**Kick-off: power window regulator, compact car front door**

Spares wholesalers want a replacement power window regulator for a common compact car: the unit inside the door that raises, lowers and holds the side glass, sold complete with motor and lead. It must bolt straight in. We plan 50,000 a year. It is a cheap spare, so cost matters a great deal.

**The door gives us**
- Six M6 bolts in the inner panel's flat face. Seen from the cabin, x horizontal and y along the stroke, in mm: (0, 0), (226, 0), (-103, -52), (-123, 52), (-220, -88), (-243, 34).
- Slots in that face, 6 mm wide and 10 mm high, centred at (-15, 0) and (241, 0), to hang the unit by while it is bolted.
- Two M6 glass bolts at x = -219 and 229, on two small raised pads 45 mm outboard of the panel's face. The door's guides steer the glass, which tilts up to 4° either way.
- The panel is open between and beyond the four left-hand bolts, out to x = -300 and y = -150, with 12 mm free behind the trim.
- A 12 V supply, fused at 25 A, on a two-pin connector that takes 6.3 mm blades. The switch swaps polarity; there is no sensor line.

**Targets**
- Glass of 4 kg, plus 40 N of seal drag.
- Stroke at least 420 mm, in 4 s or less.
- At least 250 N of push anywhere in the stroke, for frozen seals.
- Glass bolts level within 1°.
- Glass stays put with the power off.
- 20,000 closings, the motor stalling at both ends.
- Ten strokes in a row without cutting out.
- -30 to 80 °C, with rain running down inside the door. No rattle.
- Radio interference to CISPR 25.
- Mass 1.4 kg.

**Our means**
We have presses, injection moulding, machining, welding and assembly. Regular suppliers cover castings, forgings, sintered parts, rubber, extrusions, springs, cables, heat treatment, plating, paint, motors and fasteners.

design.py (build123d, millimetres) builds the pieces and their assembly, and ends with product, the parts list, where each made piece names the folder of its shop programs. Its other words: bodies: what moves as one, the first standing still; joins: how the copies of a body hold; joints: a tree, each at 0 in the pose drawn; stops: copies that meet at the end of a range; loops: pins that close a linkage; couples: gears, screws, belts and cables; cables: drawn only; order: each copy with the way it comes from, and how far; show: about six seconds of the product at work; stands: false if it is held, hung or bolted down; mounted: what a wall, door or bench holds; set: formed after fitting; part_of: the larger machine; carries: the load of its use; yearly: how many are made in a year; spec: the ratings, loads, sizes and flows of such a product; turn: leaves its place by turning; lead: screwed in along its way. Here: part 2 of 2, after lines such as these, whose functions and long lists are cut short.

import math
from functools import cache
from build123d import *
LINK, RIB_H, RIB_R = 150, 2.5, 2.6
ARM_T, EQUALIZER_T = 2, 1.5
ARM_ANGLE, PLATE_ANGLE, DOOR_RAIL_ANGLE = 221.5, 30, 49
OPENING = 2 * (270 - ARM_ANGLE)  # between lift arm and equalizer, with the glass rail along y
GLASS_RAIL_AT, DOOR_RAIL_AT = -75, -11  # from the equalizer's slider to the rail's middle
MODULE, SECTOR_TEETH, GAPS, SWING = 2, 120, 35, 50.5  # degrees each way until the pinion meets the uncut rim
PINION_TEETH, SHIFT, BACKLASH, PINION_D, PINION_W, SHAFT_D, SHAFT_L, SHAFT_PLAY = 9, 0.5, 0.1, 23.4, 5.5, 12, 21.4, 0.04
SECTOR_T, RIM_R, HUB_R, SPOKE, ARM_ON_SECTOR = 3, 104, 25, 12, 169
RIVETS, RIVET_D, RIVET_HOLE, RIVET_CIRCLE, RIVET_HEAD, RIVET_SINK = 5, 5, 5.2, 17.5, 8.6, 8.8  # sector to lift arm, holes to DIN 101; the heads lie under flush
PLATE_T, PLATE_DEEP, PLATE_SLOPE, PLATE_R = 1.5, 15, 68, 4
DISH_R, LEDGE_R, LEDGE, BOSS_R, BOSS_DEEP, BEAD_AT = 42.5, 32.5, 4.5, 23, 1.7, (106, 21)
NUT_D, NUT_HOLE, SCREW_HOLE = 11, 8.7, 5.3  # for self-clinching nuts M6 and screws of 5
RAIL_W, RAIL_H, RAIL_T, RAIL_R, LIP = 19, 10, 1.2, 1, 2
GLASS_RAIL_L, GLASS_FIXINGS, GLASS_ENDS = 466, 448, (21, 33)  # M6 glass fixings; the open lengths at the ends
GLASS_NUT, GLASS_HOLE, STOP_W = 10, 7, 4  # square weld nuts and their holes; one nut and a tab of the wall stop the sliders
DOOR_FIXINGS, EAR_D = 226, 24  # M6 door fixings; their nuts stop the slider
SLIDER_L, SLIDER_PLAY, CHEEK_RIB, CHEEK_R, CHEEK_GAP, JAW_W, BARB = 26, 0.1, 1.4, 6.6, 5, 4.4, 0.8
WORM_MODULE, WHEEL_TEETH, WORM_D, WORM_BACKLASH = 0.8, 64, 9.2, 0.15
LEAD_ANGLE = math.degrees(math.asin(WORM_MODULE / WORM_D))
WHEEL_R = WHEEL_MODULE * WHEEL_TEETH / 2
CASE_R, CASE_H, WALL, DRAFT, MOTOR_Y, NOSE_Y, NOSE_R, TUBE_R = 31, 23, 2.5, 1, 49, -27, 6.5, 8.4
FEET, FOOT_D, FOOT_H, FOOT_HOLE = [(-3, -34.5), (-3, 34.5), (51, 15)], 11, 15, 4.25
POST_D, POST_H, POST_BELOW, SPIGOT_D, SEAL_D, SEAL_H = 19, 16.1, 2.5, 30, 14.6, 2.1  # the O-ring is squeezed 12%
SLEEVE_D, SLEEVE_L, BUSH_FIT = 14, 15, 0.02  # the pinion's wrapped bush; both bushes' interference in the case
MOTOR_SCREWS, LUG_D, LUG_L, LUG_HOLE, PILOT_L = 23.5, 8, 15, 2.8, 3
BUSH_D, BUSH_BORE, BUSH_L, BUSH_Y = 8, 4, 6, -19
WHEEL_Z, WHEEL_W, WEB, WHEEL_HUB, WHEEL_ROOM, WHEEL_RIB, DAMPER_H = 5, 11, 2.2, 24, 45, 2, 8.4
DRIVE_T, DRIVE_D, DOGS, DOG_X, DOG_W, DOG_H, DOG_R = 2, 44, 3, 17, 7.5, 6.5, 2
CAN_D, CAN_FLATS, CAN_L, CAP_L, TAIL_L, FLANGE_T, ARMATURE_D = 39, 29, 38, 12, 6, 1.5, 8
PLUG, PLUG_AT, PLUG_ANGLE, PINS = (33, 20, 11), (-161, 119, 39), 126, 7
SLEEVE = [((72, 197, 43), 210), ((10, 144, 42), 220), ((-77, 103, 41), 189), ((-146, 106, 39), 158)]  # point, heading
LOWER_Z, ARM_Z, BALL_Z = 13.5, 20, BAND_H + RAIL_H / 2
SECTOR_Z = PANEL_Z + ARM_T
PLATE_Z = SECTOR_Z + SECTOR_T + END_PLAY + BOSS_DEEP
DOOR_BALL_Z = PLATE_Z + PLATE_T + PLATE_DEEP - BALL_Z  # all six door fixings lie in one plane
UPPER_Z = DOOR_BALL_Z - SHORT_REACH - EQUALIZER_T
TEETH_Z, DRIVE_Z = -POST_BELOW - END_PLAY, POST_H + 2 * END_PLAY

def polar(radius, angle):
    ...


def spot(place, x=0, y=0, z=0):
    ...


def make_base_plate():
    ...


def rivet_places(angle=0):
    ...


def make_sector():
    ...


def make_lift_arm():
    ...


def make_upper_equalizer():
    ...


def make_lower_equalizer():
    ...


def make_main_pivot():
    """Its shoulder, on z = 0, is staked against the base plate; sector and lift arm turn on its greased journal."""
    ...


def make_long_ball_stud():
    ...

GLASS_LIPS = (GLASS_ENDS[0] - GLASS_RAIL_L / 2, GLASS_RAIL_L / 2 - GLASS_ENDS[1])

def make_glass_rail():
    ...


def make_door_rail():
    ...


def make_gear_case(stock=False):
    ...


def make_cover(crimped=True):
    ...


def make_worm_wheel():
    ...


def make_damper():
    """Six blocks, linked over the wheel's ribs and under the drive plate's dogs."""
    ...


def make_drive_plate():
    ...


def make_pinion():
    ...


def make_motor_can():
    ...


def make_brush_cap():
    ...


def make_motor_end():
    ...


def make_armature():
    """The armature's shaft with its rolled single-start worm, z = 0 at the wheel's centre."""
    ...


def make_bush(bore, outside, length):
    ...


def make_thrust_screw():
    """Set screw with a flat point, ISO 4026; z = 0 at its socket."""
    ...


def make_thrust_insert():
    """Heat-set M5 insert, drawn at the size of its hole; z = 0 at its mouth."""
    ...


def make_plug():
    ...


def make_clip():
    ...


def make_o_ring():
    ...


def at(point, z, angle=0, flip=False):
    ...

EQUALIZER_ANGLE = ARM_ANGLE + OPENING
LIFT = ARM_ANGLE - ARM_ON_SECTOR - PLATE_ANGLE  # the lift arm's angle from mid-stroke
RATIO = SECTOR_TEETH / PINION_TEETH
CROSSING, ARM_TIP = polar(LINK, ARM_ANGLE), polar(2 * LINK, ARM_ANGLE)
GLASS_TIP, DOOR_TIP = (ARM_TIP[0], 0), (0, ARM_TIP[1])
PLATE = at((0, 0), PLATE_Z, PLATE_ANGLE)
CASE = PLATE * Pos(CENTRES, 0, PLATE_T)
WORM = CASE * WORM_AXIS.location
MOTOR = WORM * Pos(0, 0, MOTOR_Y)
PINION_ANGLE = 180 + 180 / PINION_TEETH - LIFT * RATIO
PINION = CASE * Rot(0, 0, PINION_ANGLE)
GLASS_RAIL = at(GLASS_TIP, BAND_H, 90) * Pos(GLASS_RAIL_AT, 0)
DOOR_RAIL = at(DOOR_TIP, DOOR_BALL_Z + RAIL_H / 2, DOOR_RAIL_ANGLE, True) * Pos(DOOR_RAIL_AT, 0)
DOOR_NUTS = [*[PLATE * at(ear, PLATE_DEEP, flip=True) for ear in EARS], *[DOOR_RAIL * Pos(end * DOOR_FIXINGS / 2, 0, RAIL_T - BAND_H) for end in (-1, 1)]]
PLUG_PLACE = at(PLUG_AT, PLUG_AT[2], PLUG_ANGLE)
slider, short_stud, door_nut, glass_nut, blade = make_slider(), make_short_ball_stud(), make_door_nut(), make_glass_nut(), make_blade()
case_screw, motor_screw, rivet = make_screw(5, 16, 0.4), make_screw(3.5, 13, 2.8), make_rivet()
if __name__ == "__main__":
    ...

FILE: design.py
    assembly = Compound(children=[
        PLATE * make_base_plate(),  # Base plate-1
        *[place * door_nut for place in DOOR_NUTS],  # Door nut
        at((0, 0), SECTOR_Z, ARM_ANGLE - ARM_ON_SECTOR) * make_sector(),  # Sector-1
        at((0, 0), ARM_Z, ARM_ANGLE) * make_lift_arm(),  # Lift arm-1
        *[at(place, SECTOR_Z + SECTOR_T) * rivet for place in rivet_places(ARM_ANGLE)],  # Rivet
        at((0, 0), PLATE_Z - BOSS_DEEP) * make_main_pivot(),  # Main pivot-1
        at(CROSSING, UPPER_Z, EQUALIZER_ANGLE) * make_upper_equalizer(),  # Upper equalizer-1
        at(CROSSING, LOWER_Z, EQUALIZER_ANGLE + 180) * make_lower_equalizer(),  # Lower equalizer-1
        at(ARM_TIP, ARM_Z) * make_long_ball_stud(),  # Long ball stud-1
        at(GLASS_TIP, LOWER_Z) * short_stud,  # Short ball stud-1
        at(DOOR_TIP, UPPER_Z + EQUALIZER_T, flip=True) * short_stud,  # Short ball stud-2
        at(ARM_TIP, BALL_Z, 90) * slider,  # Slider-1
        at(GLASS_TIP, BALL_Z, 90) * slider,  # Slider-2
        at(DOOR_TIP, DOOR_BALL_Z, DOOR_RAIL_ANGLE, True) * slider,  # Slider-3
        GLASS_RAIL * make_glass_rail(),  # Glass rail-1
        *[GLASS_RAIL * Pos(end * GLASS_FIXINGS / 2, 0, RAIL_T) * glass_nut for end in (-1, 1)],  # Glass nut
        DOOR_RAIL * make_door_rail(),  # Door rail-1
        CASE * make_gear_case(),  # Gear case-1
        CASE * Pos(0, 0, CASE_H) * make_cover(),  # Cover-1
        *[CASE * at(foot, -PLATE_T, flip=True) * case_screw for foot in FEET],  # Case screw
        CASE * Pos(0, 0, -POST_BELOW) * make_bush(SHAFT_D, SLEEVE_D, SLEEVE_L),  # Pinion bush-1
        PINION * make_pinion(),  # Pinion-1
        CASE * Pos(0, 0, POST_H - SEAL_H / 2) * make_o_ring(),  # O-ring-1
        PINION * Pos(0, 0, WHEEL_Z) * make_worm_wheel(),  # Worm wheel-1
        PINION * Pos(0, 0, WHEEL_Z + WEB) * make_damper(),  # Damper-1
        PINION * Pos(0, 0, DRIVE_Z) * make_drive_plate(),  # Drive plate-1
        PINION * Pos(0, 0, DRIVE_Z + DRIVE_T + 0.05) * make_clip(),  # Clip-1
        WORM * Pos(0, 0, BUSH_Y) * make_bush(BUSH_BORE, BUSH_D, BUSH_L),  # Worm bush-1
        WORM * at((0, 0), NOSE_Y, flip=True) * make_thrust_insert(),  # Thrust insert-1
        WORM * at((0, 0), NOSE_Y, flip=True) * make_thrust_screw(),  # Thrust screw-1
        WORM * Rot(0, 0, -PINION_ANGLE * WHEEL_TEETH) * make_armature(),  # Armature-1
        MOTOR * make_motor_can(),  # Motor can-1
        MOTOR * Pos(0, 0, CAN_L) * make_brush_cap(),  # Brush cap-1
        MOTOR * Pos(0, 0, CAN_L + CAP_L) * make_motor_end(),  # Motor end-1
        *[MOTOR * Pos(side * MOTOR_SCREWS, 0, FLANGE_T) * motor_screw for side in (-1, 1)],  # Motor screw
        PLUG_PLACE * make_plug(),  # Plug-1
        *[PLUG_PLACE * Pos(0, side * PINS / 2) * blade for side in (-1, 1)],  # Blade
    ])


def made(folder, material, finish="zinc steel", **more):
    return {"folder": folder, "material": material, "finish": finish, **more}


def hinge(name, on, moves, point, **more):
    return {"name": name, "type": "hinge", "on": on, "moves": moves, "at": point, "axis": [0, 0, 1], **more}


def slide(name, on, moves, point, angle, **more):
    return {"name": name, "type": "slide", "on": on, "moves": moves, "at": point, "axis": [*polar(1, angle), 0], **more}


def motor_turn(lift):
    return (lift - LIFT) * RATIO * WHEEL_TEETH


def in_door(lift):
    """The joints with the lift arm so many degrees from mid-stroke, and the door rail bolted in line with the main pivot."""
    equalizer = -2 * lift - OPENING
    return {"motor": motor_turn(lift), "equalizer": equalizer, "glass rail": GLASS_SHIFT,
            "door ball.turn": ARM_ANGLE - LIFT - 180 - DOOR_RAIL_ANGLE - (lift - LIFT + equalizer),
            "door rail": 2 * LINK * math.cos(math.radians(lift)) - DOOR_RAIL_OUT - DOOR_RAIL_AT}


GLASS_SHIFT, DOOR_RAIL_OUT = -43, 226  # in the door: the glass rail along its length, and the door rail's middle from the main pivot; both its bolts miss the equalizer
OPEN_LIMIT = (118, 126)  # out of the door, as far each way as the door rail stays clear of the base plate; in the door it needs 101
GLASS_RUN, DOOR_RUN = (GLASS_FIXINGS - GLASS_NUT - SLIDER_L) / 2, (DOOR_FIXINGS - NUT_D - SLIDER_L) / 2  # of a slider, from the rail's middle
GLASS_RANGE = [SLIDER_L / 2 - GLASS_LIPS[1] - RAIL_R - GLASS_RAIL_AT, ARM_TIP[1] + GLASS_RUN - GLASS_RAIL_AT]
DOOR_RANGE = [-DOOR_RUN - DOOR_RAIL_AT, DOOR_RUN - DOOR_RAIL_AT]
MOTOR_NAME = "window lift DC motor 12 V 70 W, radio-suppressed, short-time duty, with worm shaft, thermal cut-out and lead"  # in its brush cap, a 4.7 uH choke and 4.7 nF to the can at each brush
PLUG_NAME = "two-pin plug with 6.3 mm blades, 12 V 25 A"
UP, DOWN, WORM_WAY = [0, 0, 1], [0, 0, -1], [*polar(1, PLATE_ANGLE + 90), 0]
TAIL = CAN_L + CAP_L + TAIL_L
RIVET_COPIES = [f"Rivet-{n + 1}" for n in range(RIVETS)]


def lead(side, colour):
    run = [["frame", [x, y, z + 1.1 * side], [*polar(1, way), 0]] for (x, y, z), way in SLEEVE]
    return {"d": 2.2, "finish": colour, "through": [["frame", spot(MOTOR, -10, 5 + 1.1 * side, TAIL), WORM_WAY], *run,
                                                  ["frame", spot(PLUG_PLACE, 1, side * PINS / 2, 0), [*polar(1, PLUG_ANGLE), 0]]]}


product = {
    "name": "Cross-arm power window regulator",
    "yearly": 50000,
    "pieces": {
        "Base plate": made("base_plate", "structural steel S355"),
        "Sector": made("sector", "steel C45"),
        "Lift arm": made("lift_arm", "structural steel S355"),
        "Upper equalizer": made("upper_equalizer", "structural steel S355"),
        "Lower equalizer": made("lower_equalizer", "structural steel S355"),
        "Main pivot": made("main_pivot", "cold-heading steel C10C", set=True),
        "Long ball stud": made("long_ball_stud", "cold-heading steel C10C", set=True),
        "Short ball stud": made("short_ball_stud", "cold-heading steel C10C", set=True),
        "Slider": made("slider", "acetal (POM)", "#dcdad0 plastic", flexible=True),  # a sprung clip: its cheeks open over the ball, and its bows give in the rail
        "Glass rail": made("glass_rail", "structural steel S355"),
        "Door rail": made("door_rail", "structural steel S355"),
        "Gear case": made("gear_case", "PBT-GF30", "black plastic"),
        "Cover": made("cover", "steel DC01", set=True),
        "Worm wheel": made("worm_wheel", "acetal (POM)", "white plastic"),
        "Damper": made("damper", "rubber NBR", "black rubber"),
        "Drive plate": made("drive_plate", "structural steel S355"),
        "Pinion": made("pinion", "sintered steel", "blackened steel"),  # copper steel FC-0208, its pores sealed with resin
        "Door nut": {"bought": "CLINCH M6"},
        "Glass nut": {"bought": "square weld nut M6 with collar", "material": "steel", "finish": "zinc steel",
                      "threads": [{"male": False, "d": 6, "pitch": 1, "from": [0, 0, 6], "to": [0, 0, 0]}]},
        "Rivet": {"bought": "countersunk solid rivet 5 x 10, 90 degrees", "material": "steel", "finish": "zinc steel", "set": True},
        "Thrust insert": {"bought": "INSERT M5x6"},
        "Thrust screw": {"bought": "ISO4026 M5x8", "finish": "zinc flake"},  # class 45H: the worm's dome runs on its point
        "Case screw": {"bought": "thread-forming screw 5 x 16 for plastics, pan head", "material": "steel", "finish": "zinc steel",
                       "threads": [{"male": True, "d": 5, "pitch": -1.8, "from": [0, 0, 0], "to": [0, 0, -16]}]},
        "Motor screw": {"bought": "TAPPING 3.5x13"},
        "Clip": {"bought": "DIN6799 8"},
        "O-ring": {"bought": "ORING 12x1.5", "material": "rubber NBR"},
        "Worm bush": {"bought": "sintered bronze bush 4 x 8 x 6", "material": "sintered bronze SINT-A50, oil-soaked", "finish": "bronze", "grams": 1.5},
        "Pinion bush": {"bought": "wrapped composite bush 12 x 14 x 15", "material": "mild steel strip with sintered bronze and PTFE lining", "finish": "tin-plated steel", "grams": 4.6},
        "Motor can": {"bought": MOTOR_NAME, "material": "steel", "finish": "zinc steel", "grams": 220},
        "Brush cap": {"bought": MOTOR_NAME, "material": "PBT-GF30", "finish": "black plastic", "grams": 25},
        "Motor end": {"bought": MOTOR_NAME, "material": "steel", "finish": "zinc steel", "grams": 20},
        "Armature": {"bought": MOTOR_NAME, "material": "hardened steel", "finish": "steel", "grams": 40},
        "Plug": {"bought": PLUG_NAME, "material": "PA6", "finish": "#e6e8b4 plastic", "grams": 4},
        "Blade": {"bought": PLUG_NAME, "material": "brass", "finish": "brass", "grams": 1},
    },
    "bodies": {
        "frame": ["Base plate-1", "Main pivot-1"],
        "armature": ["Armature-1"],
        "pinion": ["Pinion-1", "Worm wheel-1", "Damper-1", "Drive plate-1", "Clip-1"],  # the damper lets the wheel run a few degrees ahead
        "lift arm": ["Lift arm-1", "Sector-1", *RIVET_COPIES, "Long ball stud-1"],
        "equalizer": ["Upper equalizer-1", "Lower equalizer-1", "Short ball stud-2", "Short ball stud-1"],
        "lift slider": ["Slider-1"],
        "glass slider": ["Slider-2"],
        "door slider": ["Slider-3"],
        "glass rail": ["Glass rail-1", "Glass nut-1", "Glass nut-2"],
        "door rail": ["Door rail-1", "Door nut-5", "Door nut-6"],
    },
    "joins": [  # the six door nuts clinch: the sheet flows into a groove of their shanks
        *[[f"Door nut-{n}", "Base plate-1", "press"] for n in (1, 2, 3, 4)],
        *[[f"Door nut-{n}", "Door rail-1", "press"] for n in (5, 6)],
        *[[f"Glass nut-{n}", "Glass rail-1", "weld"] for n in (1, 2)],  # projection welds, through the zinc
        *[[rivet, sheet, "stake"] for rivet in RIVET_COPIES for sheet in ("Sector-1", "Lift arm-1")],
        ["Main pivot-1", "Base plate-1", "stake"],
        ["Long ball stud-1", "Lift arm-1", "stake"],
        ["Short ball stud-2", "Upper equalizer-1", "stake"],
        ["Short ball stud-1", "Lower equalizer-1", "stake"],
        ["Upper equalizer-1", "Lower equalizer-1", "weld"],  # four projection welds of 5.5 on a circle of 14, through the zinc, drawn as melted down; the cup's floor then sets the play
        ["Thrust insert-1", "Gear case-1", "press"],  # pressed in hot; its knurl takes the worm's 350 N at stall
        ["Worm bush-1", "Gear case-1", "press"],
        ["Pinion bush-1", "Gear case-1", "press"],
        ["Cover-1", "Gear case-1", "crimp"],  # at three tabs; cover and motor flange lie in sealant that isn't drawn
    ],
    "joints": [
        {**hinge("motor", "frame", "armature", spot(WORM), range=[motor_turn(-SWING), motor_turn(SWING)]), "axis": WORM_WAY},
        hinge("pinion", "frame", "pinion", spot(CASE), holds_by=["Worm wheel-1", "Armature-1"]),
        hinge("lift", "frame", "lift arm", [0, 0, PLATE_Z], range=[-SWING - LIFT, SWING - LIFT]),
        hinge("equalizer", "lift arm", "equalizer", [*CROSSING, SECTOR_Z], range=[-OPEN_LIMIT[0] - OPENING, OPEN_LIMIT[1] - OPENING], after={"glass rail": GLASS_SHIFT}),
        hinge("glass ball", "equalizer", "glass slider", [*GLASS_TIP, BALL_Z]),  # a ball, on which the glass rail also tilts 5 degrees
        slide("glass rail", "glass slider", "glass rail", [*GLASS_TIP, BALL_Z], 90, range=GLASS_RANGE),
        slide("lift slider", "glass rail", "lift slider", [*ARM_TIP, BALL_Z], 90),
        hinge("door ball", "equalizer", "door slider", [*DOOR_TIP, DOOR_BALL_Z], type="ball", range={"tilt": [-5, 5], "lean": [-5, 5], "turn": [-180, 180]}),
        slide("door rail", "door slider", "door rail", [*DOOR_TIP, DOOR_BALL_Z], DOOR_RAIL_ANGLE, range=DOOR_RANGE),
    ],
    "stops": [
        *[{"joint": "lift", "at": end - LIFT, "between": ["Sector-1", "Pinion-1"]} for end in (-SWING, SWING)],
        {"joint": "glass rail", "at": GLASS_RANGE[0], "between": ["Glass rail-1", "Slider-2"]},
        {"joint": "lift slider", "at": -GLASS_RANGE[1], "between": ["Glass nut-1", "Slider-1"]},
        *[{"joint": "door rail", "at": end, "between": [f"Door nut-{n}", "Slider-3"]} for end, n in zip(DOOR_RANGE, (6, 5))],
    ],
    "loops": [{"between": ["lift slider", "lift arm"], "at": [*ARM_TIP, BALL_Z], "axis": UP}],
    "couples": [
        {"follows": "pinion", "drive": "motor", "ratio": -1 / WHEEL_TEETH, "between": ["Worm wheel-1", "Armature-1"]},
        {"follows": "lift", "drive": "pinion", "ratio": -1 / RATIO, "between": ["Sector-1", "Pinion-1"]},
    ],
    "cables": [
        lead(1, "blue plastic"),
        lead(-1, "red plastic"),
        {"d": 5.2, "finish": "black rubber", "through": [["frame", spot(MOTOR, -10, 5, TAIL), WORM_WAY], *[["frame", list(point), [*polar(1, way), 0]] for point, way in SLEEVE]]},
    ],
    "order": [
        {"put": ["Base plate-1"]},
        {"put": [f"Door nut-{n}" for n in (1, 2, 3, 4)], "from": DOWN, "travel": 20},
        {"group": "arms", "steps": [
            {"put": ["Lift arm-1"]},
            {"put": ["Sector-1"], "from": UP, "travel": 10},
            {"put": RIVET_COPIES, "from": UP, "travel": 15},
            {"put": ["Lower equalizer-1"], "from": DOWN, "travel": 20},
            {"put": ["Upper equalizer-1"], "from": UP, "travel": 20},  # plated and greased, then welded
            {"put": ["Long ball stud-1", "Short ball stud-1"], "from": DOWN, "travel": 10},
            {"put": ["Short ball stud-2"], "from": UP, "travel": 10}]},
        {"put": ["@arms"], "from": DOWN, "travel": 30},
        {"put": ["Main pivot-1"], "from": DOWN, "travel": 25},

        {"group": "gearmotor", "steps": [
            {"put": ["Gear case-1"]},
            {"put": ["Thrust insert-1"], "from": [-v for v in WORM_WAY], "travel": 15},
            {"put": ["Pinion bush-1"], "from": DOWN, "travel": 20},
            {"put": ["Worm bush-1"], "from": WORM_WAY, "travel": 75},
            {"put": ["Motor can-1", "Brush cap-1", "Motor end-1", "Armature-1"], "from": WORM_WAY, "travel": 75},
            {"put": ["Motor screw-1", "Motor screw-2"], "from": WORM_WAY, "travel": 70},
            {"put": ["Thrust screw-1"], "from": [-v for v in WORM_WAY], "travel": 15},  # with thread lock: run in until it touches, then backed off by END_FLOAT
            {"put": ["Pinion-1"], "from": DOWN, "travel": 30},
            {"put": ["O-ring-1"], "from": UP, "travel": 15},
            {"put": ["Worm wheel-1"], "from": UP, "travel": 22, "lead": 2 * math.pi * WHEEL_R / math.tan(math.radians(LEAD_ANGLE)), "at": spot(CASE)},
            {"put": ["Damper-1"], "from": UP, "travel": 20},
            {"put": ["Drive plate-1"], "from": UP, "travel": 20},
            {"put": ["Clip-1"], "path": [[*polar(-12, PLATE_ANGLE + PINION_ANGLE), 0], [0, 0, 15]]},
            {"put": ["Cover-1"], "from": UP, "travel": 10}]},
        {"put": ["@gearmotor"], "from": UP, "travel": 40},
        {"put": [f"Case screw-{n}" for n in (1, 2, 3)], "from": DOWN, "travel": 20},
        {"put": ["Slider-1", "Slider-2"], "from": DOWN, "travel": 15},  # the sliders' cheeks snap over the balls
        {"put": ["Slider-3"], "from": UP, "travel": 15},
        {"group": "glass side", "steps": [{"put": ["Glass rail-1"]}, {"put": ["Glass nut-2"], "from": UP, "travel": 15}]},
        {"put": ["@glass side"], "from": [0, 1, 0], "travel": 330},  # each greased rail is fed on by its open end, which its last nut then shuts
        {"put": ["Glass nut-1"], "from": UP, "travel": 15},

        {"group": "door side", "steps": [{"put": ["Door rail-1"]}, {"put": ["Door nut-5"], "from": DOWN, "travel": 15}]},
        {"put": ["@door side"], "from": [*polar(-1, DOOR_RAIL_ANGLE), 0], "travel": 140},
        {"put": ["Door nut-6"], "from": DOWN, "travel": 15},
        {"put": ["Plug-1", "Blade-1", "Blade-2"], "from": UP, "travel": 20},  # it comes on the motor's lead
    ],
    "show": [
        {"move": in_door(LIFT), "seconds": 1.2},
        *[{"move": in_door(lift), "seconds": 0.3, "steady": True} for lift in (35, 47, 35, 24, 12, 0, -12, -24, -35, -47, -35, -24, -12, 0, 12, LIFT)],
    ],
    "carries": [{"on": ["Glass rail-1"], "newtons": 80, "way": [1, 0, 0]}],  # the glass and the friction of its seals
    "spec": {
        "volts": 12,
        "watts": 70,
        "grams": 1400,
        "mates": [["Door nut-1", "M6"], ["Door nut-5", "M6"], ["Glass nut-1", "M6"]],
        "work": [{"drive": "motor", "by": "motor", "out": "lift", "travel": 2 * SWING, "newtons": 80 * 2 * LINK, "rated": 340}],  # N mm at the lift arm, and at the stalled armature
        "loads": [{"joint": "pinion", "newton_metres": 9}, {"on": "Glass rail-1", "newtons": 500, "way": [1, 0, 0], "at": spot(GLASS_RAIL, GLASS_SHIFT)}],  # stalled at closing, under the middle of the glass as it stands in the door
    },
    "stands": False,
    "mounted": ["Base plate-1", "Door rail-1"],
    "part_of": "car door",
}
